Our automation group supports a line that fills small sample jars with a thin, water-like liquid. The jars are filled by hand, and doses vary. We need a benchtop station that takes trays of nine open jars from a waiting stack, fills every jar and puts the tray on a finished stack. An operator should only load empty trays, lift out full ones and change the supply bottle.

We will build five a year for our own benches and repair them ourselves. It is a low-cost machine: cost matters more than looks or top speed, and spares should be catalogue goods or quick to remake. It works indoors at 15 to 30 °C, one shift a day, with occasional drips. People work close to it, so a stop button must cut all drives, and nothing may restart by itself.

We have a small machine shop, printers for plastics, and a bench for wiring. Local firms do sheet work, welding, casting, moulding, coating and turning, and motion parts come from catalogues.

| Need | Target or limit |
|---|---|
| Jar | glass, 15 mL, 35 mm across, 35 mm high, neck 28 mm outside |
| Dose | 12 mL, within 2% |
| Time per tray | 2 minutes at most |
| Stacks | 3 trays waiting, 3 finished |
| Stack weight to handle | 2.5 kg |
| Size | 700 wide x 650 deep x 400 mm high |
| Mass without trays | 13 kg at most |
| Supply | 24 V DC, 60 W |
| Hand loads | 50 N knock on filling head or covers; 100 N lean on tray support, controls or stacks |
| Push on a trapped hand | 140 N at most |
| Power loss | no tray may fall |

# The design

**What two minutes and 2.5 kg ask for**

Nine doses of 12 mL are 108 mL. At 2 mL/s they take 54 s, so one nozzle is enough and about a minute remains for motion. Nine nozzles would save 48 s that nobody needs, and would bring nine tubes to calibrate.

A tray with a 5 mm floor under 35 mm jars stacks at 40 mm pitch. Three trays fit a magazine 138 mm high. The handling load is 25 N of stack plus about 3 N of moving lift.

**One shuttle under two magazines**

Trays leave the first stack at the bottom and enter the second at the bottom. An operator can then load and unload from above, and no gripper is needed. The magazines stand 286 mm apart with the nozzle between them.

A shuttle carries the tray along x, and the same axis indexes the three jar columns. The lift rides on the shuttle. A fixed lift under each magazine would need a second motor, screw and guide, and the tray would still need transport.

The rows need 84 mm of movement in y. Moving the tray would need a cross slide that also carries the lift and its motor, some 1.6 kg in all. So the light filling head moves instead, on a slide with 100 mm of travel.

**Latches without actuators**

Three sprung fingers hold the waiting stack and four hold the finished one. All seven are the same piece. Servos would add seven drives and could drop a stack when power fails. These fingers lie on sloping sills, which carry the weight.

Tabs on the carrier push the feed fingers open. They are 17 mm high and cover the 18 mm recesses of the lowest tray, so the fingers slide past it and catch the next. At the output the rising tray opens the fingers itself. They close under it at 88 mm of lift, and it settles on them at 82 mm. Four keys in the feed magazine keep out a tray that is a quarter turn wrong.

Hand slots left and right in the feed magazine let an operator lower a tray instead of dropping it from the rim. They end 45 mm up, above the fingers and the sensor's lead, so the lowest tray drops about 30 mm and the next two hardly at all. Under the right slot, 13 x 3 mm of wall remain above the finger's window. A 100 N lean on the front, 42 mm off the middle, puts 78 N on that side. The strip then pulls with 78 x 74 / 33 = 175 N, or 4.5 MPa, and bends across the window with 5 MPa more. PETG bears about 45 MPa along its layers.

**Lifting, and a hand in the way**

The lift motor has an integral two-start screw of 4 mm lead. At its set current it gives 0.07 N m, so the lift pushes 0.07 x 2π x 0.68 / 0.004 = 75 N. Raising a stack takes 28 N. Opening the feed fingers should take 35 to 42 N, an estimate to be tested.

A 2 mm lead at the same current would push about 115 N. With 28 N of weight on top, a hand under the carrier would feel 143 N, which is too much. The 4 mm lead gives 103 N.

This screw does not lock itself. The motor's detent of 0.015 N m holds 0.015 x 2π / 0.004 / 0.53 = 44 N without current, more than the 28 N it carries. A knob on the screw winds the lift back by hand.

A lift that is sinking when power fails could run past its detent to the lower stop, with its tray. So a relay on the controller board shorts the lift motor's windings whenever the motor rail is dead. The motor gives 0.07 / 0.29 = 0.24 N m/A. With windings of about 3 Ω and 5 mH, it brakes with some 0.09 N m at full speed, and with 0.24² / 3 = 0.019 N m for each rad/s when slow. The 28 N put 0.015 x 28 / 44 = 0.0095 N m on the screw, so the lift slows to 0.5 rad/s, or 0.3 mm/s, and the detent catches it. The knob turns more stiffly for it.

Two 8 mm hardened rods guide the lift, each with two ball bushes 34 mm apart. A 100 N lean on the carrier's front edge acts 166 mm from the rods and puts 100 x 166 / 34 / 2 = 244 N on each bush, about 250 N off centre, against 392 N static capacity. At full height a 25 N stack lowers the tray's middle by about 0.3 mm through rod bending; 6 mm rods would treble that.

**Belt axes**

The shuttle runs on two carriages on a 12 mm rail, 26 mm behind the tray's centre and 70 mm in front of the lift screw, so the weights partly balance. The head uses one long carriage on a 9 mm rail. Both have the same stepper, 20-tooth pulley and 6 mm belt. In motion 0.3 N m on a 6.4 mm radius gives about 45 N, ample for a shuttle of some 1.6 kg. Drivers halve the current at rest to keep the printed motor mounts cool.

The head hangs from a 20 x 40 profile post, stiffer in twist than the 20 x 20 posts of the magazines. How far a 50 N side knock moves the nozzle is to be tested. The 6 mm nozzle stands over a 24 mm jar mouth, with 9 mm to spare all round.

**Metering and drips**

A bought peristaltic pump delivers 1.2 mL a turn. A dose is exactly ten turns, so its rollers always stop in the same position. An anti-drip valve sits directly above the nozzle. The pump and bottle stand on the rear deck, and a hood covers the controller.

**Five a year decides the processes**

Moulds and castings would never pay back. The frame is sawn aluminium profile. The base is 2 mm 5052 sheet, laser cut, folded and powder coated. Flat cover panels are laser-cut acrylic with tabs that locate them for cementing.

The shuttle plate and rod clamps are 6061, because they set the rods upright; the plate is laser cut and finished on the mill, the clamps are milled. Magazines, tray, carrier, arms and mounts are printed in PETG, each laid so that its main load runs along the layers where the shape allows. Inserts or through-bolts take most of the screws in plastic; small sensors and guards use tapping screws.

**Leads and hose**

Three leads follow the shuttle in a drag chain. The tray sensor looks up through the lift from the shuttle, so no lead rides on the lift. Other leads run in post slots, in ducts or along the deck. The hose makes a free arch to the head from a clip on its post.

The 24 V supply passes a fuse and switch to a 12 V converter. The stop button breaks the motor rail, and a self-holding relay keeps it dead until start is pressed.

**Building and servicing it**

The under-frame and base come first, then posts, shuttle axis, shuttle and lift. The head and magazines follow. Dowels set the height of the head on its post and of the magazines on their brackets, so they go back to the same place after repair. Wiring, hood and console come next. The cover slides on last and comes off with three nuts.

**Check against the brief**

- **Jar:** met. The pockets are 36 mm across.
- **Dose:** to be tested. Tube wear will shift it, so it needs recalibration.
- **Time:** met by calculation. Dosing takes 54 s, 312 mm of lift 21 s, 572 mm of shuttle 5 s and 336 mm of head 7 s: 87 s. Homing, slow approaches and acceleration add a few seconds.
- **Stacks:** met, three each. The top finished jars stand 4 mm above the magazine.
- **Stack weight:** met by calculation, 28 N against 55 N steady lift force. Finger opening is to be tested.
- **Size:** met. It is 625 mm wide over the cable gland, 570 deep and 357 high with a full output stack, or 365 with the lift at its top stop under it.
- **Mass:** met on an estimate of 11 kg against 13: about 5 kg of aluminium, 4 kg of bought parts and 2 kg of prints and acrylic.
- **Supply:** 24 V is met. The 2.5 A fuse corresponds to 60 W; actual draw is to be tested.
- **Hand loads:** not met on the tray support without current; the rest is to be tested. The bushes have margin, and a lean on a magazine's front puts about 220 N on each upper M5 bracket screw, but the printed pieces need proof. A 100 N lean can drive the lift down to its stop. Without current its detent holds only 44 N, so this is unsolved: the lift motor needs a power-off brake with a hand release, so that the knob still works, or the buyer must say that the support may sink.
- **Trapped hand:** met by calculation, 103 N.
- **Power loss:** to be tested. The stacks rest on the fingers, and a lift at rest is held with 44 N against 28 N. One that is sinking when power fails is braked by its shorted windings, by calculation to 0.3 mm/s, until the detent holds it.
- **Surroundings:** not shown yet. The hood keeps drips off the controller, but the converter's perforated case stands bare on the same deck and needs a drip cover. The motors' heat in their PETG mounts is to be measured at 30 °C.
- **Cost:** not costed. The parts list must be priced before release.

Some weak spots stay open. The front is open, so safety rests on low force and the stop button; a risk assessment with the buyer must settle whether that is enough or the front needs a guard. The screw must stay greased: run dry, the lift's overload trip falls from about 60 to 46 N, and stiff fingers could set it off, so a greasing interval has to be fixed. A tray let go with its top edge level with the feed magazine's rim still falls 109 mm and may put about 240 N on one finger; lowered in the hand slots first, it puts about 240 x √(30 / 109) = 126 N on it. The steppers have no encoders, so lost steps show only at the next homing; the firmware must therefore home every axis before each tray.

The relay's braking and the slotted magazine are still to be proved. They hold up the release, as do the sinking tray support and the converter's missing drip cover, so next:

1. Wire the relay, and cut the power while a 2.5 kg stack sinks with the lift.
2. Print the slotted magazine, lean on it with 100 N, and drop a tray from its rim to prove the fingers.
3. Ask the buyer whether the tray support may sink, add the brake if not, and design the drip cover.

design.py (build123d, millimetres) builds the pieces and their assembly, and ends with product, the parts list, where each made piece names the folder of its shop programs. Its other words: bodies: what moves as one, the first standing still; joins: how the copies of a body hold; joints: a tree, each at 0 in the pose drawn; stops: copies that meet at the end of a range; couples: gears, screws, belts and cables; followers: pushed along until they touch; springs: their two ends; cables: drawn only; order: each copy with the way it comes from, and how far; show: about six seconds of the product at work; carries: the load of its use; yearly: how many are made in a year; spec: the ratings, loads, sizes and flows of such a product; drives: what moves each axis; tools: tool points with their payload. Part 1 of 4:

FILE: design.py
"""Benchtop station that takes trays of nine jars from a feed magazine, fills the jars and stacks the trays."""

import math
from collections import defaultdict
from functools import cache

from build123d import *


# Machine coordinates: x from the dosing line, y from the cover's front, z from the deck's top.
UP, DOWN, LEFT, RIGHT, FRONT, BACK = (0, 0, 1), (0, 0, -1), (-1, 0, 0), (1, 0, 0), (0, -1, 0), (0, 1, 0)
STANDING = (Align.CENTER, Align.CENTER, Align.MIN)
CUT = Mode.SUBTRACT
SIDES = (-1, 1)
CLEAR = {3: 3.4, 4: 4.5, 5: 5.5}  # clearance holes, ISO 273 medium
PILOT = {2.9: 2.4, 3.5: 2.8}  # pilot holes of tapping screws
LEAD_IN = 0.5

# Profile with 6 mm slots on a 20 mm grid
CELL = 20
SLOT_W, SLOT_LIP, SLOT_ROOM, SLOT_DEEP, CORE_D = 6.2, 1.6, 11, 6, 4.2
CORE_TAP, CORE_TAP_DEEP, HEAD_SEAT = 5, 14, 9  # M5 cap screws seat on the core
BOLTED_T, HEAD_WAY, KEY_W, KEY_H = 7, 10.5, 6, 1.3  # printed walls that an M5x12 holds to a profile, and their keys

# Base
BASE_W, BASE_H, SHEET, BEND_R = 604, 55, 2, 2
BASE_D, BASE_FRONT = 570, -5
CORNER_GAP = 0.2  # the folded corners stay open
FOOT_H, FOOT_SEAT, FOOT_Y = 15, 4.2, (30, 530)
RUNNER_X, RUNNER_L = 215, 550
DECK_SCREW_Y, WASHER_T, WIDE_WASHER_D = (20, 190, 505), 1, 15  # the middle bolts stand behind the drag chain's bed
BEAM_SETTING, STANDOFF_D = 3, 4.2  # the beam's slots set the carrier under the magazines
LINE_X = 6  # the head hangs beside the middle post
MID_X, MID_Y = -LINE_X, BASE_FRONT + BASE_D / 2
DECK_Z = FOOT_H + 2 * CELL + SHEET
CROSS_L = 2 * RUNNER_X - CELL
PANEL_Z = -29  # the supply's inlet in the right skirt
GLAND_Y, FUSE_Y, SWITCH_Y = 45, 80, 115
GLAND_HOLE, FUSE_HOLE, SWITCH_CUT = 12.2, 12.2, (19.2, 13)
GROMMET_AT, GROMMET_HOLE = (242, 285), 25

# Cover
COVER_W, COVER_D, COVER_H, COVER_T = 600, 152, 80, 3
TOP_TAB_X, TOP_TAB_W, TOP_TAB_PROUD, TAB_PLAY = 135, 110, 0.5, 0.2
END_PROUD = 3  # the ends stand out behind the top
END_TAB_W, CORNER_TAB_H = 50, 26
STUD_PITCH, STUD_Z, STUD_D = 187, 16, 4
ANGLE_W, ANGLE_H, ANGLE_D, ANGLE_HOLE_X, ANGLE_HOLE_Y = 30, 25, 25, 9, 17  # cover brackets
BRIDGE_T, BRIDGE_H, BRIDGE_LEG, BRIDGE_R = 5, 13, 24, 4  # under the top's rear edge

# Jars, tray and carrier
JAR_D, JAR_H, JAR_BODY_H, JAR_NECK, JAR_THREAD, JAR_WALL, JAR_PITCH = 35, 35, 23, 28, 30, 2, 42
TRAY_Y = 104
TRAY_W, TRAY_H, TRAY_R, TRAY_FLOOR, POCKET_D = 133, 22, 12, 5, 36
TRAY_CHAMFER = 0.8
RECESS_W, RECESS_DEEP, RECESS_H, RECESS_RAMP = 15, 5, 18, 2.5  # where the feed fingers hold a tray
PAWL_SEAT_DEEP, PAWL_SEAT_H = 6.5, 3  # the output pawls hold it at its foot, so that it stands in the hand slots
GROOVE_W, GROOVE_FLARE, GROOVE_Y = 6, 1.5, JAR_PITCH / 2  # they pass the feed magazine's keys
CARRIER_W, CARRIER_T, CARRIER_R, CARRIER_Z = 140, 9, 13, 89
CAM_W, CAM_T, CAM_H, CAM_BLEND = 22, 3, 17, 1.5
CAM_NOSE, CAM_RAMP, CAM_RIB_W, REAR_CAM_W = 1, (1.2, 3), 9, 12
NOTCH_W, NOTCH_DEEP = 14, 10
TONGUE_W, LIP_W, LIP_H = 90, 44, 4
TONGUE_HOLE_X, TONGUE_HOLE_Y = 36, (164, 181)
TRAY_Z = CARRIER_Z + CARRIER_T
SHUTTLE_X = 4

# Magazines; heights from the collar's lower edge
MAG_X, MAG_Z = 143, 158
MAG_W, MAG_H, MAG_R, MAG_WALL = 148, 138, 12, 3
COLLAR_W, COLLAR_H, COLLAR_R = 156, 33.5, 15
GATE_H = 29  # the opening at the back through which the lift rises
GATE_CHAMFER = 6
GUIDE_W, CAM_PLAY = 135.5, 3
FEED_GUIDE_Z, OUTPUT_GUIDE_Z = (20, 24, 100, 118), (31, 35, 43, 53)  # each guide's lead-in and funnel
TONGUE_GATE_H = 32  # the carrier's tongue rises above the output magazine's gate
TRAY_KEY_W, TRAY_KEY_R, TRAY_KEY_TOP = 3, 63, 98
PRONG_X, PRONG_W = 51, 7  # they carry the rear guide down through the gate
STOP_PRONG_X = 28  # two short ones stop the lift under the feed magazine's guide
MOUTH_W, MOUTH_H, PAD_Z = 146, 4, (38, 112)
MAG_SLOT_W, MAG_SLOT_Z, MAG_SLOT_R = 35, 25.5, 10
REAR_SLOT_Z, FEED_SLOT_Z = 60, 45  # the feed magazine's slots end above its fingers and its sensor's lead
MAG_SCREW_X, MAG_SCREW_Z = 42, (65, 98)
FEED_SCREW_X, DOWEL_D, DOWEL_L, DOWEL_PROUD = 16, 4, 12, 4
DOWEL_Z = sum(MAG_SCREW_Z) / 2
FULL_SENSOR_AT = (-45, 126)
EMPTY_SENSOR_Z = 16  # on the feed collar's left side
EYE_D, EYE_L, EYE_NUT_D, EYE_NUT_T = 12, 34, 19, 3
MAG_BORE = MAG_W - 2 * MAG_WALL
MAG_BACK, PAD_T = TRAY_Y + COLLAR_W / 2, (COLLAR_W - MAG_BORE) / 2

# Fingers and pawls; u outward and z upward from the pivot
PIVOT_R, PIVOT_Z, PAWL_Y = 82.5, 4, 38
LEFT_FINGER_Y = 51  # near the rear corner, so that the stack's weight lies well between the three fingers
FINGER_W, KNUCKLE_R, FINGER_SWING = 10, 4, 24
SILL_ANGLE, HEEL_ANGLE, HEEL_L = 35, 12, 11
NOSE, NOSE_T, KNEE, KNEE_R, SEAT_U = (-20.5, 21), 1, (-14, 15), 6, -3.5
WINDOW_W, LINTEL_Z = 11, (28.5, 26.5)
LUG_SPAN, LUG_GAP = 24, 10.6
GUARD_W, GUARD_DEEP, GUARD_Z, GUARD_BACK = 15, 14, (9, 21), 3.5
EAR_X, EAR_D, EAR_T = 12.5, 11, 3.5
SPRING_D, SPRING_WIRE, SPRING_COILS, SPRING_FREE, SPRING_Z, SPRING_SEAT = 5, 0.4, 8, 16, 16, 1.5
WALL_U, BORE_U = COLLAR_W / 2 - PIVOT_R, MAG_BORE / 2 - PIVOT_R
SPRING_L = WALL_U + GUARD_DEEP - GUARD_BACK - SEAT_U + 2 * SPRING_SEAT

# Posts
POST_Y, POST_H, POST_X = 245, 266, 34
POST_XS = (-MAG_X - POST_X, -MAG_X + POST_X, MID_X, MAG_X - POST_X, MAG_X + POST_X)
POST_FACE = POST_Y - CELL / 2
HEAD_POST_BACK, CLOSE_HOLE = POST_FACE + 2 * CELL, 5.1  # the head's post is 20 x 40, and two screws in close holes clock it
HEAD_POST_YS = (POST_Y, POST_Y + CELL)
POST_PIN_Z, POST_PIN_PROUD = 209, 5  # one dowel through it sets the height of slide bracket and outrigger
BRACE_Z, BRACE_W, BRACE_EYE = (199, 84), 9, 16
BRACKET_W, BRACKET_Z, BRACKET_BOLT_Z, BRACKET_PAD, BRACKET_WEB = 104, 212, (232, 247), 9, 5

# Console on the outer left post
CONSOLE, CONSOLE_Y, CONSOLE_Z, CONSOLE_T, CHEEK_T, CHEEK_TIP = (100, 46, 66), 259, 236, 4, 3, 10
CONSOLE_BOLT_Z, STOP_REACH, START_REACH, STOP_HOLE, START_HOLE, START_NUT_Z = (180, 222), 75, 33, 22.3, 16.2, 2
CONSOLE_X = POST_XS[0] - CELL / 2

# NEMA 17 steppers, GT2 pulleys and belts
NEMA_W, NEMA_L, NEMA_PITCH, NEMA_PILOT, NEMA_FRONT, NEMA_REAR, NEMA_SHAFT = 42.3, 40, 31, 22, 8, 9, 24
PULLEY_TEETH, BELT_PITCH, BELT_W, PULLEY_Z, BELT_Z = 20, 2, 6, 7, 18.5  # heights above the motor's flange
BELT_BACK, BELT_LAND, BELT_TOOTH = 0.376, 0.254, 0.706  # GT2 section, from the pitch line
PULLEY_R = PULLEY_TEETH * BELT_PITCH / (2 * math.pi)
IDLER_L, GRIP_L, GRIP_WALL = 10, 24, 4
IDLER_SEAT = BELT_Z - IDLER_L / 2 - WASHER_T  # each idler stands on a wide washer, and another lies under its nut
PHOTO_L, PHOTO_W, PHOTO_T, PHOTO_H, PHOTO_BODY, PHOTO_PITCH, FLAG_T, FLAG_H = 25.4, 7, 3, 12, 13, 19, 2, 7

# Shuttle axis
X_TRAVEL, BEAM_Y, BEAM_L, BEAM_SCREW_X = 170, 130, 500, (195, 235)
X_RAIL_L, X_RAIL_SCREW_X, X_CARRIAGE_X = 440, (12.5, 62.5, 112.5, 162.5, 212.5), 32.5
RAILS = {12: dict(w=12, h=8, pitch=25, sink=4.5, top=13, gap=3, wide=27, long=34.7, block=21.7, holes=(15, 20), deep=3.5),
         9: dict(w=9, h=6.5, pitch=20, sink=3.5, top=10, gap=2, wide=20, long=39.9, block=29.9, holes=(16, 15), deep=3)}  # MGN12C, MGN9H
X_BELT_L, X_BELT_Y, X_MOTOR_Z, X_MOUNT_T, X_MOUNT_BOLT, X_MOUNT_IN = 1100, 91, 47, 4, 233, 223
X_PULLEY_X = (X_BELT_L - PULLEY_TEETH * BELT_PITCH) / 4
X_HOME_AT = (-211, 68)
PLATE_W, PLATE_Y, PLATE_T, PLATE_R = 100, (115, 225), 5, 4
PLATE_Z = 2 * CELL + RAILS[12]["top"]
PLATE_TOP = PLATE_Z + PLATE_T
PLATE_CLEAR = 3.2  # M3, ISO 273 fine: the carriages' screws square the plate
CLAMP_W, CLAMP_T, CLAMP_SCREW = 40, 4, (11, 125)
BUMPER_T, END_STOP = 3, (22, 19, 18)
END_STOP_X = X_TRAVEL + PLATE_W / 2 + BUMPER_T + END_STOP[0] / 2
WIRE_D, SENSOR_D, MOTOR_D = 2.2, 3, 4
LOOP_Y, LOOP_PITCH, LOOP_DS = 163, 5, (MOTOR_D, SENSOR_D, SENSOR_D)  # the shuttle's leads, side by side in a drag chain
CHAIN_W, CHAIN_H, CHAIN_R, CHAIN_L = 19, 10, 28, 267
LINK_X, LINK_L, LINK_WALL, LINK_FLOOR, LINK_HOLES = 40, 20, 1.5, 2, 10  # its end links
CLEAT_X, CLEAT_SIZE, CLEAT_SCREW, CLEAT_BITE = 14, (12, 32, 6), 12, 0.5

# Lift
ROD_Y, ROD_X, ROD_D, ROD_L = 200, 39, 8, 170
LIFT_RANGE, FEED_STOP, LIFT_STOP_Y = (-3, 90), 80, (185, 194)
ROD_CLAMP, ROD_CLAMP_R, ROD_FLOOR, ROD_FLOOR_D, SLIT = (38, 20, 16), 2, 2, 6, 1  # under the shuttle plate
ROD_SEAT_U, ROD_BOLT_U, ROD_PINCH_U = 5, -12, 13.5  # from a clamp's middle
ROD_SETTING = 0.6  # the right rod's hole in the plate is so much longer along x
SCREW_D, SCREW_L, SCREW_LEAD, SCREW_PITCH, SCREW_WAY, NUT_PCD = 8, 150, 4, 2, 10.8, 16  # Tr8x4 (P2)
KNOB_D, KNOB_H, KNOB_SEAT, KNOB_FLUTES, KNOB_FLUTE_D = 24, 10, 8, 8, 3  # on the lead screw's top
BUSH_D, BUSH_L, BUSH_LAND_D = 15, 24, 13  # LM8UU, two on each rod
LIFT_W, LIFT_D, LIFT_H, LIFT_PINCH_X, SHELF_Y, SHELF_T = 112, 24, 58, 51, 157, 14
LIFT_Z = PLATE_TOP - LIFT_RANGE[0]
NUT_SEAT_W, NUT_Z, NUT_POCKET = 40, 95, (23, 5.9, 13)
Z_HOME_AT, FLAG_PIN_Z, FLAG_PIN_L = (-30, 173), 68, 16
TRAY_SENSOR_AT, SIGHT = (-18, 162), (12, 10)  # it stands on the shuttle and looks up through the lift, so no lead rides on the lift

# Head
VALVE_D, VALVE_Y, VALVE_Z, PORT_SEAT, PORT_THREAD, PORT_PITCH = 22, (36, 94), 240, 10, 8, 1
PORT_DEEP, INLET_THREAD_L, INLET_DEEP = 7.2, 5, 5.8  # the O-rings on the ports' floors are squeezed 20%
NOZZLE_Y = TRAY_Y - JAR_PITCH
RING_D, RING_W, CLAMP_EAR_W, CLAMP_EAR_Z, ARM_T = 31, 10, 8, 222, 7
ARM_TOP, ARM_FRONT_Z = 251, 218
ARM_Z, ARM_END, LAP_L, LAP_SCREW_Y, LAP_SCREW_Z = 228, 280, 26, (260, 274), 244.5
ARM_X = VALVE_D / 2
STEM_D, STEM_L, STEM_THREAD_L, STEM_BORE, STEM_SOCKET, STEM_SOCKET_D = 10, 39, 6, 3, 10, 5.9
STEM_NECK_D, STEM_NECK_L, STEM_CHAMFER = 6.5, 1.5, 0.7  # relief and start of its thread
STEM_SEAL_D, STEM_SEAL_L = 7.6, 1.3  # room of the O-ring 6x1 round the nozzle, squeezed 20%
NOZZLE_D, NOZZLE_BORE, NOZZLE_L = 6, 2, 44
NOZZLE_LEAD_L, NOZZLE_LEAD_ANGLE = 1.2, 20  # leads its upper end through the O-ring and into the stem
NOZZLE_LEAD = NOZZLE_LEAD_L * math.tan(math.radians(NOZZLE_LEAD_ANGLE))
JAW_W, JAW_H, JAW_T, JAW_GAP, JAW_TOP, JAW_SCREW_Y, JAW_SCREW_Z = 24, 34, 6.25, 1, 205, 8.5, (201, 193)
STEM_TOP = VALVE_Z - PORT_SEAT
NOZZLE_TIP = STEM_TOP - STEM_L + STEM_SOCKET - NOZZLE_L
INLET_TILT, INLET_Y, INLET_L = 30, 7, 16  # hose elbow behind the valve
HOSE_D, SPIGOT_D, SPIGOT_PITCH, SPIGOT_THREAD_L, NIPPLE_L, HOSE_NUT_L = 6, 8, 0.75, 6, 4, 9  # tube fittings with union nuts
CLIP_Z, CLIP_T, CLIP_LEG = 115, 1.2, 8  # the hose's clip on the head's post
BLEED_KNOB_D, BLEED_KNOB_Z, BLEED_FLUTES = 15, (14, 27), 12

# Head slide
Y_RANGE = (-12, 88)
Y_RAIL_L, Y_RAIL_Y, Y_RAIL_Z, Y_RAIL_SINK, Y_RAIL_SCREW_Y, Y_CARRIAGE_Y = 141, 176, 235, 1, (-60, -20, 20, 60), 214
Y_RAIL_X, Y_RAIL_PLAY = ARM_X + Y_RAIL_SINK, 1  # at each end, for the rail's cut and the print's shrinkage
SLIDE_BOLT_Z, BOOM_T, BOOM_H, SHOULDER_T = (198, 216), 7.5, 26, 5
LEDGE_H, LEDGE_PLAY = 2.5, 0.3  # the carriage lies on the boom's lower ledge, with this play to the upper one
SLIDE_BLOCK_D, LAP_T, LAP_SINK, TAIL_TIP_H, RIB_T = 20, 5.5, 2.5, 6, 5
Y_BELT_L, Y_MOTOR_X, Y_MOTOR_Y, Y_MOTOR_Z, Y_GRIP_Y = 340, 8, 304, 201, 339
Y_RUN_X = Y_MOTOR_X + PULLEY_R
Y_IDLER_Y = Y_MOTOR_Y + (Y_BELT_L - PULLEY_TEETH * BELT_PITCH) / 2
OUTRIGGER_T, OUTRIGGER_BOLT_Z, OUTRIGGER_SEAT, TENSION = 12, (232, 252), 4, 6
Y_HOME_AT = (19, 472)
GRIP_Z, GRIP_CLEAR, REBATE_X = 214, 4, 5  # the belt's grip runs so far over the outrigger's rebate, in which the home switch stands
REBATE_Z = GRIP_Z - GRIP_CLEAR

# What holds the leads
FEED_LEAD_Z, FEED_CLIP_Y, BRACKET_CLIP_Y, CLIP_RIB_W = 250, 140, 218, 12  # the feed sensor's lead passes above all that the shuttle carries
HEAD_CLIP_AT = (12, 395)  # under the outrigger
CLIP_AXIS, CLIP_SCREW = SENSOR_D / 2 + CLIP_T, SENSOR_D / 2 + CLIP_LEG  # from a clip's sole to its lead, and from that to its screw
SLOT_COVER_L, SLOT_COVER_W, SLOT_COVER_T, SLOT_COVER_BARB = 40, 8, 0.6, 0.4

# Rear deck
DUCT_W, DUCT_H, DUCT_WALL, DUCT_SLOT, DUCT_PITCH, DUCT_SLOT_Z = 30, 50, 1.5, 8, 15, 10
DUCT_L, DUCT_Y, REAR_DUCT_L = 270, 390, 592
DUCT_XS = (MID_X - (REAR_DUCT_L - DUCT_W) / 2, 46, MID_X + (REAR_DUCT_L - DUCT_W) / 2)
REAR_DUCT_Y = DUCT_Y + DUCT_L / 2 + DUCT_W / 2
DUCT_SCREW, REAR_DUCT_SCREW = 90, 150
CONVERTER, CONVERTER_AT, CONVERTER_HOLES = (98, 199, 38), (133, 412), (80, 120)
PUMP_AT, PUMP_W, PUMP_T, PUMP_BARB_X, PUMP_HOLES = (-40, 424, 34), 44, 22, 15, 54
PUMP_BARB_TOP, PUMP_PLUG_L = PUMP_W / 2 + SPIGOT_THREAD_L + NIPPLE_L, 6
PUMP_ANGLE, PUMP_FOOT_HOLE, PUMP_WAY, PUMP_WAY_R = (70, 28, 62), (27, 19), 43.5, 3
BOTTLE_AT, BOTTLE_D, BOTTLE_H, HOLDER_H, HOLDER_WALL, HOLDER_SCREW = (-165, 455), 70, 140, 35, 3, 24
HOLDER_ROOM, LEVEL_Z, LEVEL_PAD = BOTTLE_D + 1, 20, (7, 26)  # the level sensor trips with 50 mL left
BOARD, BOARD_AT, BOARD_HOLES, STANDOFF_L = (160, 90, 1.6), (-165, 325), (150, 80), 10
BOARD_Z = STANDOFF_L - SHEET
HOOD, HOOD_T, HOOD_SLOT, PILLARS, PILLAR_D, PILLAR_SEAT = (170, 100, 54), 2, (10, 49), (178, 88), 12, 4
MCU_X, USB_W, USB_Z, AWNING = 15, 16, (7, 22), 12  # the microcontroller, and the window for its USB plug
SOCKETS = {"J3": ("Shuttle motor", 4, -17, -38, 0), "J4": ("Lift motor", 4, 13, -38, 0), "J5": ("Head motor", 4, 43, -38, 0),
           "J6": ("Pump motor", 4, -47, -38, 0), "J7": ("Shuttle home", 3, -74, -27, 90), "J8": ("Feed empty", 3, -74, -13, 90),
           "J9": ("Lift home", 3, 74, -27, 90), "J10": ("Tray present", 3, 74, -13, 90), "J11": ("Head home", 3, 74, 1, 90),
           "J12": ("Output full", 3, 74, 15, 90), "J13": ("Bottle low", 3, 74, 29, 90), "J14": ("Start", 2, -42, 23, 0)}  # JST XH: use, poles, x, y, turn
TERMINALS = {"J1": ("12 V in", -74, 26), "J2": ("Stop loop", -74, 9)}
XH_PITCH, XH_H, TERMINAL_PITCH = 2.5, 10, 5.08


# Features that many pieces share

def seat(x, y, z, way=UP, along=None):
    """A place whose z axis points that way."""
    return Location(Plane(origin=(x, y, z), z_dir=way, x_dir=along or (BACK if way[0] else RIGHT)))


def block(xs, ys, zs, mode=Mode.ADD):
    with Locations((sum(xs) / 2, sum(ys) / 2, sum(zs) / 2)):
        Box(*(abs(b - a) for a, b in (xs, ys, zs)), mode=mode)


def boss(d, length, way, *starts, mode=Mode.ADD):
    with Locations(*[seat(*start, way) for start in starts]):
        Cylinder(d / 2, length, align=STANDING, mode=mode)


def drill(d, depth, way, *starts):
    boss(d, depth, way, *starts, mode=CUT)


def lead_in(d, way, *starts):
    """Chamfers the mouths of holes."""
    with Locations(*[seat(*start, way) for start in starts]):
        Cone(d / 2 + LEAD_IN, d / 2, LEAD_IN, align=STANDING, mode=CUT)


def about(size, middle=0):
    return middle - size / 2, middle + size / 2


def grid(across, along, x=0, y=0):
    return [(x + i * across / 2, y + j * along / 2) for i in SIDES for j in SIDES]


def polar(radius, angle):
    return radius * math.cos(math.radians(angle)), radius * math.sin(math.radians(angle))


def motor_seat(x, y, z, thick):
    """NEMA 17 face: pilot bore and four M3 holes, upward from z."""
    drill(NEMA_PILOT + 0.3, thick, UP, (x, y, z))
    lead_in(NEMA_PILOT + 0.3, UP, (x, y, z))
    drill(CLEAR[3], thick, UP, *[(u, v, z) for u, v in grid(NEMA_PITCH, NEMA_PITCH, x, y)])


def slot_key(length, middle, way, along):
    """A key with sloping flanks that locates and clocks a piece in a profile's slot."""
    with BuildPart() as key:
        with BuildSketch(Plane(origin=middle, x_dir=Vector(way).cross(Vector(along)), z_dir=along)):
            Trapezoid(KEY_W, KEY_H, 45, align=(Align.CENTER, Align.MIN))
        extrude(amount=length / 2, both=True)
    return key.part


def belt_slot():
    """The toothed slot that takes a GT2 belt: along x, pitch line on y = 0, teeth toward -y."""
    with BuildSketch() as slot:
        with Locations((0, (BELT_BACK - BELT_LAND) / 2)):
            Rectangle(GRIP_L, BELT_BACK + BELT_LAND + 0.2)
        with Locations((0, -BELT_LAND - 0.4)):
            with GridLocations(BELT_PITCH, 1, GRIP_L // BELT_PITCH, 1):
                Rectangle(1.1, 0.8)
    return slot.sketch


# Frame

def profile_section(cells):
    """Slotted profile of one or two cells, the long side along y."""
    face, core = CELL / 2, CELL / 2 - SLOT_DEEP
    half = [(face, SLOT_W / 2), (face - SLOT_LIP, SLOT_W / 2), (face - SLOT_LIP, SLOT_ROOM / 2), (SLOT_ROOM / 2 + 1, SLOT_ROOM / 2), (core, core - 1)]
    centres = [(k - (cells - 1) / 2) * CELL for k in range(cells)]
    with BuildSketch() as section:
        RectangleRounded(CELL, cells * CELL, 1)
        mouths = [Location((0, y), turn) for y in centres for turn in (0, 180)] + [Location((0, centres[-1]), 90), Location((0, centres[0]), -90)]
        with Locations(*mouths):
            Polygon(*half, *[(u, -v) for u, v in reversed(half)], align=None, mode=CUT)
        with Locations(*[(0, y) for y in centres]):
            Circle(CORE_D / 2, mode=CUT)
        if cells == 2:
            room = [(face - SLOT_LIP, 3), (SLOT_DEEP, 3), (3, SLOT_DEEP)]
            room += [(-u, v) for u, v in reversed(room)]
            Polygon(*room, *[(-u, -v) for u, v in room], align=None, mode=CUT)
    return section.sketch


@cache
def make_post():
    with BuildPart() as post:
        extrude(profile_section(1), amount=POST_H, dir=UP)
        drill(CORE_TAP, CORE_TAP_DEEP, UP, (0, 0, 0))
    return post.part


def make_head_post():
    """Its closed middle cell takes the twist when the head is knocked sideways."""
    with BuildPart() as post:
        extrude(profile_section(2), amount=POST_H, dir=UP)
        drill(CORE_TAP, CORE_TAP_DEEP, UP, *[(0, y, 0) for y in about(CELL)])
        drill(DOWEL_D, 2 * CELL, BACK, (0, -CELL, POST_PIN_Z))
    return post.part


def make_beam():
    with BuildPart() as beam:
        extrude(profile_section(2), amount=BEAM_L / 2, both=True)
    return beam.part


@cache
def make_runner():
    with BuildPart() as runner:
        extrude(profile_section(2), amount=RUNNER_L / 2, both=True)
        for d, depth in ((CLEAR[5], CELL), (HEAD_SEAT, SLOT_DEEP)):
            drill(d, depth, LEFT, *[(CELL / 2, y, POST_Y - MID_Y) for y in about(CELL)])
    return runner.part


def make_cross_beam():
    with BuildPart() as beam:
        extrude(profile_section(2), amount=CROSS_L / 2, both=True)
        for end in SIDES:
            drill(CORE_TAP, CORE_TAP_DEEP, (0, 0, -end), *[(0, y, end * CROSS_L / 2) for y in about(CELL)])
        for d, depth in ((CLEAR[5], 2 * CELL), (HEAD_SEAT, SLOT_DEEP)):
            drill(d, depth, BACK, *[(0, -CELL, x - MID_X) for x in POST_XS])
    return beam.part


MAG_POST_XS = [x for x in POST_XS if x != MID_X]
STUD_XS = [MID_X + k * STUD_PITCH for k in (-1, 0, 1)]
DECK_BOLTS = [(MID_X + side * RUNNER_X, y) for side in SIDES for y in DECK_SCREW_Y]
BEAM_BOLTS = [(MID_X + side * x, BEAM_Y) for side in SIDES for x in BEAM_SCREW_X]
ANGLE_SCREWS = [(x + side * ANGLE_HOLE_X, COVER_T + ANGLE_HOLE_Y) for x in STUD_XS for side in SIDES]
DUCT_SCREWS = [(x, DUCT_Y + side * DUCT_SCREW) for x in DUCT_XS for side in SIDES] + [(MID_X + side * REAR_DUCT_SCREW, REAR_DUCT_Y) for side in SIDES]
PUMP_SCREWS = [(PUMP_AT[0] + side * PUMP_FOOT_HOLE[0], PUMP_AT[1] + PUMP_FOOT_HOLE[1]) for side in SIDES]
HOLDER_SCREWS = [(BOTTLE_AT[0] + side * HOLDER_SCREW, BOTTLE_AT[1]) for side in SIDES]
CLEAT_SCREWS = [(CLEAT_X, LOOP_Y + side * CLEAT_SCREW) for side in SIDES]
LINK_SCREWS = [(x, LOOP_Y) for x in about(LINK_HOLES, LINK_X)]
CONVERTER_SCREWS, STANDOFFS, HOOD_SCREWS = grid(*CONVERTER_HOLES, *CONVERTER_AT), grid(*BOARD_HOLES, *BOARD_AT), grid(*PILLARS, *BOARD_AT)
DECK_HOLES = {CLEAR[5]: DECK_BOLTS + [(x, POST_Y) for x in MAG_POST_XS], CLOSE_HOLE: [(MID_X, y) for y in HEAD_POST_YS],
              CLEAR[3]: CONVERTER_SCREWS + LINK_SCREWS, STANDOFF_D: STANDOFFS + HOOD_SCREWS, GROMMET_HOLE: [GROMMET_AT],
              PILOT[3.5]: ANGLE_SCREWS + DUCT_SCREWS + PUMP_SCREWS + HOLDER_SCREWS + CLEAT_SCREWS}
SKIRT_HOLES = {GLAND_Y: GLAND_HOLE, FUSE_Y: FUSE_HOLE}


def make_base():
    """Folded tray, open below; the front and rear skirts close over the side skirts."""
    outer = BEND_R + SHEET
    flat_w, flat_d = BASE_W - 2 * outer, BASE_D - 2 * outer
    with BuildPart() as base:
        for plane, size, length in ((Plane.XZ, BASE_W, flat_d), (Plane.YZ, BASE_D, flat_w)):
            with BuildSketch(plane) as channel:
                Rectangle(size, BASE_H, align=(Align.CENTER, Align.MAX))
                fillet(channel.vertices().group_by(Axis.Y)[-1], outer)
                with Locations((0, -SHEET - BASE_H)):
                    RectangleRounded(size - 2 * SHEET, 2 * BASE_H, BEND_R, mode=CUT)
            extrude(amount=length / 2, both=True)
        for side in SIDES:
            skirt = (-BASE_H, -outer - SHEET)
            block(about(BASE_W), about(SHEET, side * (BASE_D - SHEET) / 2), skirt)
            block(about(SHEET, side * (BASE_W - SHEET) / 2), about(BASE_D - 2 * (SHEET + CORNER_GAP)), skirt)
        for d, spots in DECK_HOLES.items():
            drill(d, SHEET, DOWN, *[(x - MID_X, y - MID_Y, 0) for x, y in spots])
        with BuildSketch():
            with Locations(*[(x - MID_X, y - MID_Y) for x, y in BEAM_BOLTS]):
                SlotCenterToCenter(BEAM_SETTING, CLEAR[5], rotation=90)
        extrude(amount=-SHEET, mode=CUT)
        for y, d in SKIRT_HOLES.items():
            drill(d, SHEET, LEFT, (BASE_W / 2, y - MID_Y, PANEL_Z))
        block((BASE_W / 2 - SHEET, BASE_W / 2), about(SWITCH_CUT[0], SWITCH_Y - MID_Y), about(SWITCH_CUT[1], PANEL_Z), CUT)
    return base.part


def angle_section(deep, high):
    """Bent sheet angle: the foot along x, the upright along y."""
    with BuildSketch() as section:
        Polygon((0, 0), (deep, 0), (deep, SHEET), (SHEET, SHEET), (SHEET, high), (0, high), align=None)
        fillet(section.vertices().sort_by_distance((SHEET, SHEET))[0], BEND_R)
        fillet(section.vertices().sort_by_distance((0, 0))[0], BEND_R + SHEET)
    return section.sketch


@cache
def make_cover_bracket():
    with BuildPart() as bracket:
        extrude(Plane.YZ * angle_section(ANGLE_D, ANGLE_H), amount=ANGLE_W / 2, both=True)
        drill(STUD_D, SHEET, BACK, (0, 0, STUD_Z))  # takes an M4 self-clinching stud
        drill(CLEAR[4], SHEET, UP, *[(side * ANGLE_HOLE_X, ANGLE_HOLE_Y, 0) for side in SIDES])
    return bracket.part


def make_cover_front():
    with BuildPart() as panel:
        with BuildSketch():
            Rectangle(COVER_W, COVER_H, align=(Align.CENTER, Align.MIN))
            with Locations(*[(side * TOP_TAB_X, COVER_H) for side in SIDES]):
                Rectangle(TOP_TAB_W + TAB_PLAY, 2 * COVER_T, mode=CUT)
            with Locations(*[(side * COVER_W / 2, COVER_H / 2) for side in SIDES]):
                Rectangle(2 * COVER_T, CORNER_TAB_H + TAB_PLAY, mode=CUT)
            with Locations(*[(x - MID_X, STUD_Z) for x in STUD_XS]):
                Circle(2.5, mode=CUT)
        extrude(amount=COVER_T)
    return panel.part


def make_cover_top():
    with BuildPart() as panel:
        with BuildSketch():
            with Locations((0, (COVER_D + COVER_T) / 2)):
                Rectangle(COVER_W - 2 * COVER_T, COVER_D - COVER_T)
                Rectangle(COVER_W, END_TAB_W)
            with Locations(*[(side * TOP_TAB_X, COVER_T) for side in SIDES]):
                Rectangle(TOP_TAB_W, 2 * (COVER_T + TOP_TAB_PROUD))
        extrude(amount=COVER_T)
    return panel.part


@cache
def make_cover_end():
    with BuildPart() as panel:
        with BuildSketch():
            with Locations((COVER_T, 0)):
                Rectangle(COVER_D - COVER_T + END_PROUD, COVER_H, align=Align.MIN)
            with Locations((COVER_T, COVER_H / 2)):
                Rectangle(2 * COVER_T, CORNER_TAB_H)
            with Locations(((COVER_D + COVER_T) / 2, COVER_H)):
                Rectangle(END_TAB_W + TAB_PLAY, 2 * COVER_T, mode=CUT)
        extrude(amount=COVER_T)
    return panel.part


BRIDGE_BOLTS = grid(BEAM_L - BRIDGE_LEG, CELL, 0, CELL)


def make_cover_bridge():
    """Stands on the deck behind the beam and props the top's rear edge; the shuttle passes under it."""
    high = COVER_H - COVER_T
    with BuildPart() as bridge:
        with BuildSketch():
            RectangleRounded(BEAM_L, high, 2, align=(Align.CENTER, Align.MIN))
            RectangleRounded(BEAM_L - 2 * BRIDGE_LEG, 2 * (high - BRIDGE_H), BRIDGE_R, mode=CUT)
            with Locations(*BRIDGE_BOLTS):
                Circle(CLEAR[5] / 2, mode=CUT)
        extrude(amount=BRIDGE_T)
    return bridge.part


def make_console():
    """Holds the stop and start buttons face up beside the feed magazine. Origin: the post's left face, at the panel's top."""
    long, wide, high = CONSOLE
    slot = POST_Y - CONSOLE_Y
    with BuildPart() as console:
        with BuildSketch(Plane.XZ):
            Polygon((0, 0), (-long, 0), (-long, -CHEEK_TIP), (-BOLTED_T, -high), (0, -high), align=None)
        extrude(amount=wide / 2, both=True)
        fillet(console.edges().filter_by(Axis.Z).group_by(Axis.X)[0], 2)
        block((-long, -BOLTED_T), about(wide - 2 * CHEEK_T), (-high, -CONSOLE_T), CUT)
        add(slot_key(CELL, (0, slot, sum(CONSOLE_BOLT_Z) / 2 - CONSOLE_Z), RIGHT, UP))
        drill(CLEAR[5], BOLTED_T, LEFT, *[(0, slot, z - CONSOLE_Z) for z in CONSOLE_BOLT_Z])
        for d, reach in ((STOP_HOLE, STOP_REACH), (START_HOLE, START_REACH)):
            drill(d, CONSOLE_T, DOWN, (-reach, 0, 0))
            lead_in(d, DOWN, (-reach, 0, 0))
    return console.part


BRACE_ENDS = list(zip(POST_XS[1:3], BRACE_Z))
BRACE_L = math.dist(*BRACE_ENDS)


def make_brace():
    with BuildPart() as brace:
        with BuildSketch():
            Rectangle(BRACE_L, BRACE_W, align=(Align.MIN, Align.CENTER))
            with Locations((0, 0), (BRACE_L, 0)):
                Circle(BRACE_EYE / 2)
                Circle(CLEAR[5] / 2, mode=CUT)
        extrude(amount=BOLTED_T)
    return brace.part


# Magazines

def pivot(turn, offset):
    """A finger's place on a magazine: x outward, y along its pin."""
    return Rot(0, 0, turn) * Pos(PIVOT_R, offset, PIVOT_Z)


FEED_PIVOTS = [pivot(-90, 0), pivot(0, 0), pivot(180, -LEFT_FINGER_Y)]
OUTPUT_PIVOTS = [pivot(turn, side * PAWL_Y) for turn in (0, 180) for side in SIDES]
CLIP_RIB_X = (COLLAR_W + PHOTO_T) / 2 - CLIP_AXIS


def sill(u):
    """Height of the slope on which a closed finger lies."""
    return (-KNUCKLE_R - u * math.cos(math.radians(SILL_ANGLE))) / math.sin(math.radians(SILL_ANGLE))


def prong(low):
    """Hangs from the gate's lintel down to that height."""
    with BuildPart() as tooth:
        with BuildSketch(Plane.YZ):
            root = GATE_H + GATE_CHAMFER
            Polygon((MAG_BORE / 2, low), (MAG_W / 2, low), (MAG_W / 2, root), (GUIDE_W / 2, root), (GUIDE_W / 2, low + GATE_CHAMFER), align=None)
        extrude(amount=PRONG_W / 2, both=True)
    return tooth.part


def magazine(pivots, guide_zs):
    """Square tube with its collar, flared mouth, tray guide, gate, windows, pivot lugs and the pad for its bracket."""
    with BuildPart() as lugs:
        with BuildSketch(Plane.XZ) as lug:
            with Locations((WALL_U - 1, 0)):
                Rectangle(KNUCKLE_R - WALL_U + 1, 2 * PIVOT_Z, align=(Align.MIN, Align.CENTER))
            chamfer(lug.vertices().group_by(Axis.X)[-1], 1.5)
            Circle(1.6, mode=CUT)
        extrude(amount=LUG_SPAN / 2, both=True)
        block((WALL_U - 1, KNUCKLE_R), about(LUG_GAP), about(2 * PIVOT_Z), CUT)
    with BuildPart() as window:
        with BuildSketch(Plane.XZ):
            inside = GUIDE_W / 2 - PIVOT_R - 1
            Polygon((WALL_U, sill(WALL_U)), (WALL_U, LINTEL_Z[1]), (BORE_U, LINTEL_Z[0]), (inside, LINTEL_Z[0]), (inside, sill(inside)), align=None)
        extrude(amount=WINDOW_W / 2, both=True)
        boss(PILOT[2.9], WALL_U - BORE_U, LEFT, *[(WALL_U, side * EAR_X, sum(GUARD_Z) / 2) for side in SIDES])  # pilot holes of the guard's screws
    with BuildPart() as gate:  # its lintel is chamfered, so that no edge of a tray hooks under it
        for z, width, radius in ((GATE_H, MOUTH_W, MAG_R - 1), (GATE_H + GATE_CHAMFER, GUIDE_W - 1, MAG_R - MAG_WALL)):
            with BuildSketch(Plane.XY.offset(z)):
                RectangleRounded(width, width, radius)
        loft(ruled=True)
        block(about(COLLAR_W), about(COLLAR_W), (0, GATE_H))
        block(about(MAG_BORE), (MAG_W / 2 - 2 * MAG_R, COLLAR_W / 2), (0, MAG_H), Mode.INTERSECT)
    with BuildPart() as tube:
        with BuildSketch() as collar:
            Rectangle(COLLAR_W, COLLAR_W)
            fillet(collar.vertices().group_by(Axis.Y)[0], COLLAR_R)
            with Locations((0, COLLAR_W / 2)):
                Rectangle(MAG_BORE, COLLAR_W - MAG_W, mode=CUT)
        extrude(amount=COLLAR_H)
        chamfer(tube.edges().group_by(Axis.Z)[-1].filter_by(lambda edge: edge.center().Y < 1), 1)
        with BuildSketch():
            RectangleRounded(MAG_W, MAG_W, MAG_R)
        extrude(amount=MAG_H)
        with BuildSketch(Plane.YZ):
            Polygon((MAG_W / 2, PAD_Z[0]), (COLLAR_W / 2, PAD_Z[0] + PAD_T - MAG_WALL), (COLLAR_W / 2, PAD_Z[1]), (MAG_W / 2, PAD_Z[1]), align=None)
        extrude(amount=MAG_W / 2 - MAG_R, both=True)
        for z, width in zip((0, MOUTH_H, *guide_zs, MAG_H), (MOUTH_W, MAG_BORE, MAG_BORE, GUIDE_W, GUIDE_W, MAG_BORE, MAG_BORE)):
            with BuildSketch(Plane.XY.offset(z)):
                RectangleRounded(width, width, MAG_R - MAG_WALL)
        loft(ruled=True, mode=CUT)
        block(about(MAG_BORE), about(CAM_W + 2 * CAM_PLAY), (0, MAG_H), CUT)  # ways for the carrier's cams
        block(about(CAM_W + 2 * CAM_PLAY), (-MAG_BORE / 2, 0), (0, MAG_H), CUT)
        block((-MAG_BORE / 2, 0), about(REAR_CAM_W + CAM_PLAY, LEFT_FINGER_Y), (0, MAG_H), CUT)
        add(gate.part, mode=CUT)
        dowels = [(side * MAG_SCREW_X, COLLAR_W / 2, DOWEL_Z) for side in SIDES]
        drill(DOWEL_D + 0.2, DOWEL_PROUD + 0.5, FRONT, *dowels)
        lead_in(DOWEL_D + 0.2, FRONT, *dowels)
        with Locations(*pivots):
            add(lugs.part)
            add(window.part, mode=CUT)
    return tube.part


def make_feed_magazine():
    """Smooth inside: a funnel centres each tray, and one that is a quarter turn round stays on top of the four keys, where a hand lifts it out."""
    bore, low = MAG_BORE / 2, FEED_GUIDE_Z[0]
    with BuildPart() as key:
        with BuildSketch(Plane.XZ):
            Polygon((bore, low), (bore, TRAY_KEY_TOP), (TRAY_KEY_R, TRAY_KEY_TOP), (TRAY_KEY_R, low + bore - TRAY_KEY_R), align=None)
        extrude(amount=TRAY_KEY_W / 2, both=True)
        chamfer(key.edges().group_by(Axis.Z)[-1].filter_by(Axis.X), 1)
    with BuildPart() as feed:
        add(magazine(FEED_PIVOTS, FEED_GUIDE_Z))
        for x, tip in ((PRONG_X, 0), (STOP_PRONG_X, TRAY_Z + FEED_STOP - MAG_Z)):
            with GridLocations(2 * x, 1, 2, 1):
                add(prong(tip))
        with PolarLocations(0, 2):
            with GridLocations(1, 2 * GROOVE_Y, 1, 2):
                add(key.part)
        extrude(Plane.YZ * finger_slot(FEED_SLOT_Z), amount=COLLAR_W, both=True, mode=CUT)  # between the keys
        drill(5, 7.5, FRONT, *[(side * FEED_SCREW_X, COLLAR_W / 2, z) for side in SIDES for z in MAG_SCREW_Z])  # M4 inserts
        block((-COLLAR_W / 2, -bore), about(PHOTO_W + 0.4), about(PHOTO_BODY + 0.4, EMPTY_SENSOR_Z), CUT)
        drill(PILOT[2.9], PAD_T, RIGHT, *[(-COLLAR_W / 2, 0, z) for z in about(PHOTO_PITCH, EMPTY_SENSOR_Z)])
        block((-CLIP_RIB_X, -MAG_W / 2), about(CLIP_RIB_W, FEED_CLIP_Y - TRAY_Y), (COLLAR_H, FEED_LEAD_Z + CLIP_RIB_W / 2 - MAG_Z))  # for the clip of that sensor's lead
        drill(PILOT[3.5], 7.5, RIGHT, (-CLIP_RIB_X, FEED_CLIP_Y - TRAY_Y, FEED_LEAD_Z - CLIP_SCREW - MAG_Z))
    return feed.part


def finger_slot(floor):
    """U-shaped slot with rounded shoulders, through which a hand holds the trays."""
    with BuildSketch() as slot:
        with Locations((0, floor)):
            Rectangle(MAG_SLOT_W, MAG_H - floor, align=(Align.CENTER, Align.MIN))
        with Locations((0, MAG_H)):
            Rectangle(2 * MAG_SLOT_W, MAG_SLOT_R, align=(Align.CENTER, Align.MIN))
        fillet(slot.vertices().filter_by(lambda v: abs(v.X) < MAG_SLOT_W * 0.75), MAG_SLOT_R)
    return slot.sketch


def make_output_magazine():
    with BuildPart() as output:
        add(magazine(OUTPUT_PIVOTS, OUTPUT_GUIDE_Z))
        block(about(TONGUE_W + CAM_PLAY), (0, COLLAR_W / 2), (0, TONGUE_GATE_H), CUT)
        block(about(LIP_W + 2 * CAM_PLAY), (0, MAG_BORE / 2), (0, MAG_H), CUT)  # way for the carrier's lip
        drill(CLEAR[4], PAD_T, BACK, *[(side * MAG_SCREW_X, MAG_BORE / 2, z) for side in SIDES for z in MAG_SCREW_Z])
        extrude(Plane.YZ * finger_slot(MAG_SLOT_Z), amount=COLLAR_W, both=True, mode=CUT)
        extrude(Plane.XZ * finger_slot(MAG_SLOT_Z), amount=COLLAR_W, dir=FRONT, mode=CUT)
        extrude(Plane.XZ * finger_slot(REAR_SLOT_Z), amount=COLLAR_W, dir=BACK, mode=CUT)
        drill(EYE_D + 0.4, MAG_WALL, BACK, (FULL_SENSOR_AT[0], MAG_BORE / 2, FULL_SENSOR_AT[1]))
    return output.part


@cache
def make_finger():
    """Feed finger and output pawl; its heel meets the guard when it is wide open. The cam runs on the wedge under its nose, and opens three of them under a stack
    of 25 N with 35 to 42 N at a friction of 0.3 to 0.4."""
    back, belly = polar(KNUCKLE_R, HEEL_ANGLE), polar(KNUCKLE_R, 180 + SILL_ANGLE)
    heel = Vector(back) + Vector(polar(HEEL_L, 90 + HEEL_ANGLE))
    with BuildPart() as finger:
        with BuildSketch(Plane.XZ) as side:
            Circle(KNUCKLE_R)
            Polygon(back, (heel.X, heel.Y), (SEAT_U, heel.Y + 1), (SEAT_U, NOSE[1]), NOSE, (NOSE[0], NOSE[1] - NOSE_T), KNEE, (BORE_U, sill(BORE_U)), belly, align=None)
            fillet(side.vertices().sort_by_distance(KNEE)[0], KNEE_R)
            Circle(CLEAR[3] / 2, mode=CUT)
        extrude(amount=FINGER_W / 2, both=True)
        drill(SPRING_D + 0.6, SPRING_SEAT, LEFT, (SEAT_U, 0, SPRING_Z))
    return finger.part


@cache
def make_spring_guard():
    middle, inside = sum(GUARD_Z) / 2, WALL_U + GUARD_DEEP - GUARD_BACK
    with BuildPart() as guard:
        with BuildSketch(Plane.YZ.offset(WALL_U)):
            with Locations((0, middle)):
                SlotCenterToCenter(2 * EAR_X, EAR_D)
                with GridLocations(2 * EAR_X, 1, 2, 1):
                    Circle(CLEAR[3] / 2, mode=CUT)
        extrude(amount=EAR_T)
        block((WALL_U, WALL_U + GUARD_DEEP), about(GUARD_W), GUARD_Z)
        block((WALL_U, inside), about(WINDOW_W), GUARD_Z, CUT)
        drill(SPRING_D + 0.6, SPRING_SEAT, RIGHT, (inside, 0, SPRING_Z))
    return guard.part


@cache
def make_finger_spring():
    with BuildPart() as spring:
        with BuildSketch():
            Circle(SPRING_D / 2)
            Circle(SPRING_D / 2 - SPRING_WIRE, mode=CUT)
        extrude(amount=SPRING_L)
    return spring.part


@cache
def make_magazine_bracket():
    """Holds a magazine on two dowels off its posts, so that the rods pass behind it. The two lugs below are the lift's upper stop."""
    deep = POST_FACE - MAG_BACK
    with BuildPart() as bracket:
        with BuildSketch() as plan:
            Rectangle(BRACKET_W, deep, align=(Align.CENTER, Align.MIN))
            fillet(plan.vertices(), 3)
            with Locations((0, (deep + BRACKET_PAD - BOLTED_T) / 2)):
                with GridLocations((BRACKET_W - BRACKET_WEB) / 2, 1, 2, 1):
                    RectangleRounded((BRACKET_W - 3 * BRACKET_WEB) / 2, deep - BRACKET_PAD - BOLTED_T, 4, mode=CUT)
        extrude(amount=POST_H - BRACKET_Z)
        for side in SIDES:
            add(slot_key(14, (side * POST_X, deep, POST_H - BRACKET_Z - 7), BACK, UP))
            block(about(BRACKET_WEB, side * (BRACKET_W - BRACKET_WEB) / 2), [y - MAG_BACK for y in LIFT_STOP_Y], (LIFT_Z + LIFT_H + LIFT_RANGE[1] - BRACKET_Z, 0))
        bolts = [(side * POST_X, 0, z - BRACKET_Z) for side in SIDES for z in BRACKET_BOLT_Z]
        drill(CLEAR[5], deep, BACK, *bolts)
        drill(HEAD_WAY, BRACKET_PAD, BACK, *bolts)  # way for the screws and the key
        drill(5, BRACKET_PAD - 1.5, BACK, *[(side * MAG_SCREW_X, 0, MAG_Z + z - BRACKET_Z) for side in SIDES for z in MAG_SCREW_Z])  # M4 inserts, for the output magazine
        feed_screws = [(side * FEED_SCREW_X, deep, MAG_Z + z - BRACKET_Z) for side in SIDES for z in MAG_SCREW_Z]  # driven from behind, between the posts
        drill(CLEAR[4], deep, FRONT, *feed_screws)
        drill(HEAD_WAY, BOLTED_T, FRONT, *feed_screws)
        drill(DOWEL_D + 0.1, DOWEL_L - DOWEL_PROUD, BACK, *[(side * MAG_SCREW_X, 0, MAG_Z + DOWEL_Z - BRACKET_Z) for side in SIDES])
        drill(PILOT[3.5], BRACKET_WEB, RIGHT, (-BRACKET_W / 2, BRACKET_CLIP_Y - MAG_BACK, FEED_LEAD_Z - CLIP_SCREW - BRACKET_Z))  # for the clip of the feed sensor's lead
    return bracket.part

# Shuttle axis

def make_shuttle_motor_mount():
    """Origin: the motor's axis on its flange."""
    wall, inner = BEAM_Y - CELL / 2 - X_BELT_Y, X_PULLEY_X - X_MOUNT_IN
    half, sensor = NEMA_W / 2 + 1, (X_HOME_AT[0] + X_PULLEY_X, X_HOME_AT[1] - X_BELT_Y)
    with BuildPart() as mount:
        with BuildSketch() as plan:
            Polygon((-half, wall), (-half, -half), (half, -half), (sensor[0] - 8, sensor[1] - 15), (sensor[0] + 8, sensor[1] - 15), (sensor[0] + 8, sensor[1] + 15),
                    (inner, wall - BOLTED_T), (inner, wall), align=None)
            fillet(plan.vertices().filter_by(lambda v: v.Y < 0), 3)
        extrude(amount=X_MOUNT_T)
        with BuildSketch(Plane.XZ.offset(-wall)):
            Polygon((-half, 0), (X_PULLEY_X - BEAM_L / 2, 2 - X_MOTOR_Z), (inner, 2 - X_MOTOR_Z), (inner, 0), align=None)
        extrude(amount=BOLTED_T, dir=FRONT)
        with BuildSketch(Plane.YZ.offset(half)):
            Polygon((-half + 3, 0), (wall - BOLTED_T, 2 - X_MOTOR_Z), (wall - BOLTED_T, 0), align=None)
        extrude(amount=X_MOUNT_T, dir=RIGHT)
        block(about(PHOTO_W + 2, sensor[0]), about(PHOTO_L + 2, sensor[1]), (-X_MOUNT_T, 0))
        add(slot_key(12, (X_PULLEY_X - BEAM_L / 2 + 6, wall, 1.5 * CELL - X_MOTOR_Z), BACK, RIGHT))
        motor_seat(0, 0, 0, X_MOUNT_T)
        drill(PILOT[2.9], 2 * X_MOUNT_T, DOWN, *[(sensor[0], y, X_MOUNT_T) for y in about(PHOTO_PITCH, sensor[1])])
        drill(CLEAR[5], BOLTED_T, FRONT, *[(X_PULLEY_X - X_MOUNT_BOLT, wall, z - X_MOTOR_Z) for z in about(CELL, CELL)])
    return mount.part


def make_shuttle_idler_mount():
    """Origin: the idler's axis, at the height of the motor's flange. It slides along the beam to tension the belt."""
    wall, top = BEAM_Y - CELL / 2 - X_BELT_Y, IDLER_SEAT
    bolt, inner, rib = X_MOUNT_BOLT - X_PULLEY_X, X_MOUNT_IN - X_PULLEY_X, BEAM_L / 2 - X_PULLEY_X
    with BuildPart() as mount:
        with BuildSketch() as plan:
            Polygon((-10, -10), (10, -10), (10, 10), (rib, wall), (bolt - 3, wall), (bolt - 3, wall - BOLTED_T), align=None)
            fillet(plan.vertices().group_by(Axis.Y)[0], 5)
        extrude(amount=top)
        with BuildSketch(Plane.XZ.offset(-wall)):
            Polygon((rib, top), (bolt - 3, top), (inner, 0), (inner, 2 - X_MOTOR_Z), (rib, 2 - X_MOTOR_Z), align=None)
        extrude(amount=BOLTED_T, dir=FRONT)
        with BuildSketch(Plane.YZ.offset(rib)):
            Polygon((4, 0), (wall - BOLTED_T, 2 - X_MOTOR_Z), (wall - BOLTED_T, 0), align=None)
        extrude(amount=X_MOUNT_T, dir=LEFT)
        add(slot_key(12, (rib - 6, wall, 1.5 * CELL - X_MOTOR_Z), BACK, RIGHT))
        drill(5.2, top, UP, (0, 0, 0))
        lead_in(5.2, UP, (0, 0, 0))
        drill(CLEAR[5], BOLTED_T, FRONT, *[(bolt, wall, z - X_MOTOR_Z) for z in about(CELL, CELL)])
    return mount.part


@cache
def make_end_stop():
    with BuildPart() as stop:
        Box(*END_STOP, align=STANDING)
        chamfer(stop.edges().filter_by(Axis.Z), 1.5)
        with Locations((0, 0, END_STOP[2])):
            CounterBoreHole(CLEAR[5] / 2, HEAD_WAY / 2, END_STOP[2] - BOLTED_T)
    return stop.part


CARRIAGE_SCREWS = [spot for side in SIDES for spot in grid(*RAILS[12]["holes"], side * X_CARRIAGE_X, BEAM_Y)]
LIFT_MOTOR_SCREWS = grid(NEMA_PITCH, NEMA_PITCH, 0, ROD_Y)
ROD_CLAMP_BOLTS = [(side * ROD_X, ROD_Y + side * (ROD_SEAT_U - ROD_BOLT_U)) for side in SIDES]
CLAMP_SCREWS = [(side * CLAMP_SCREW[0], CLAMP_SCREW[1]) for side in SIDES]
Z_HOME_SCREWS = [(x, Z_HOME_AT[1]) for x in about(PHOTO_PITCH, Z_HOME_AT[0])]
TRAY_SENSOR_SCREWS = [(x, TRAY_SENSOR_AT[1]) for x in about(PHOTO_PITCH, TRAY_SENSOR_AT[0])]
PLATE_TAPS = CLAMP_SCREWS + Z_HOME_SCREWS + TRAY_SENSOR_SCREWS + CLEAT_SCREWS + LINK_SCREWS
PLATE_WAY, PLATE_WAY_AT = (20, 9), (-35, 152)  # the way for the lift motor's lead


def make_shuttle_plate():
    """Origin: the lead screw's axis on the underside. The left rod passes a hole and the right one a short slot, both 8 H7: they set the carrier's heading."""
    with BuildPart() as plate:
        with BuildSketch():
            with Locations((0, sum(PLATE_Y) / 2 - ROD_Y)):
                RectangleRounded(PLATE_W, PLATE_Y[1] - PLATE_Y[0], PLATE_R)
            Circle(NEMA_PILOT / 2 + 0.15, mode=CUT)
            with Locations((PLATE_WAY_AT[0], PLATE_WAY_AT[1] - ROD_Y)):
                RectangleRounded(*PLATE_WAY, 3, mode=CUT)
        extrude(amount=PLATE_T)
        with BuildSketch():
            with Locations((-ROD_X, 0)):
                Circle(ROD_D / 2)
            with Locations((ROD_X, 0)):
                SlotCenterToCenter(ROD_SETTING, ROD_D)
        extrude(amount=PLATE_T, mode=CUT)
        chamfer(plate.edges(Select.LAST).group_by(Axis.Z)[-1], LEAD_IN)
        for d, spots in ((PLATE_CLEAR, CARRIAGE_SCREWS + LIFT_MOTOR_SCREWS), (CLEAR[5], ROD_CLAMP_BOLTS), (3, PLATE_TAPS)):
            drill(d, PLATE_T, UP, *[(x, y - ROD_Y, 0) for x, y in spots])
    return plate.part


def make_shuttle_belt_clamp():
    """Origin: the belt's pitch line, on the shuttle plate's top. The fin in front works the home switch."""
    run = X_BELT_Y + PULLEY_R
    low, flag = X_MOTOR_Z + BELT_Z - BELT_W / 2 - PLATE_TOP, X_HOME_AT[1] - run
    with BuildPart() as clamp:
        block(about(CLAMP_W), (-GRIP_WALL, CLAMP_SCREW[1] + 8 - run), (0, CLAMP_T))
        fillet(clamp.edges().filter_by(Axis.Z), 3)
        block(about(GRIP_L), (flag - FLAG_T / 2, 0), (0, CLAMP_T - 1))
        block((X_HOME_AT[0] + X_TRAVEL - 2, 0), about(FLAG_T, flag), (0, FLAG_H))
        block(about(GRIP_L), about(2 * GRIP_WALL), (0, low + BELT_W + 1))
        extrude(Plane.XY.offset(low) * belt_slot(), amount=BELT_W + 1, dir=UP, mode=CUT)
        drill(CLEAR[3], CLAMP_T, UP, *[(x, y - run, 0) for x, y in CLAMP_SCREWS])
    return clamp.part


@cache
def make_cable_cleat():
    """Grips the three cables at an end of the drag chain: its grooves are shallower than they are thick."""
    with BuildPart() as cleat:
        with BuildSketch(Plane.YZ):
            Rectangle(CLEAT_SIZE[1], CLEAT_SIZE[2], align=(Align.CENTER, Align.MIN))
            for k, d in enumerate(LOOP_DS, -1):
                with Locations((k * LOOP_PITCH, d / 2 - CLEAT_BITE)):
                    Circle(d / 2, mode=CUT)
                    Rectangle(d, d, align=(Align.CENTER, Align.MAX), mode=CUT)
        extrude(amount=CLEAT_SIZE[0] / 2, both=True)
        drill(3.8, CLEAT_SIZE[2], UP, *[(0, side * CLEAT_SCREW, 0) for side in SIDES])
    return cleat.part


# Lift

@cache
def make_rod_clamp():
    """Hangs under the plate and holds a rod upright; the rod, which passes the plate, clocks it like a dowel.
    The right one's screw stands behind the arm, and is tightened with the lift run down, so that its rod takes the bushes' spacing."""
    long, wide, high = ROD_CLAMP
    with BuildPart() as clamp:
        with BuildSketch():
            RectangleRounded(long, wide, ROD_CLAMP_R)
        extrude(amount=high)
        drill(ROD_FLOOR_D, high, UP, (ROD_SEAT_U, 0, 0))
        drill(ROD_D, high, UP, (ROD_SEAT_U, 0, ROD_FLOOR))
        lead_in(ROD_D, DOWN, (ROD_SEAT_U, 0, high))
        drill(5, high, UP, (ROD_BOLT_U, 0, 0))  # M5
        drill(4, wide, FRONT, (ROD_PINCH_U, wide / 2, high / 2))  # M4
        drill(CLEAR[4], wide / 2, FRONT, (ROD_PINCH_U, wide / 2, high / 2))
        block((ROD_SEAT_U, long / 2), about(SLIT), (0, high), CUT)
    return clamp.part


@cache
def make_guide_rod():
    with BuildPart() as rod:
        Cylinder(ROD_D / 2, ROD_L, align=STANDING)  # h6, for LM8 ball bushes
        chamfer(rod.edges().filter_by(GeomType.CIRCLE), LEAD_IN)
    return rod.part


TONGUE_SCREWS = [(side * TONGUE_HOLE_X, y) for side in SIDES for y in TONGUE_HOLE_Y]
NUT_SCREWS = [polar(NUT_PCD / 2, turn) for turn in range(45, 360, 90)]
KNOB_SCREW_Z = -KNOB_SEAT / 2
LIFT_PINCHES = [(side * LIFT_PINCH_X, z) for side in SIDES for z in about(LIFT_H - BUSH_L, LIFT_H / 2)]
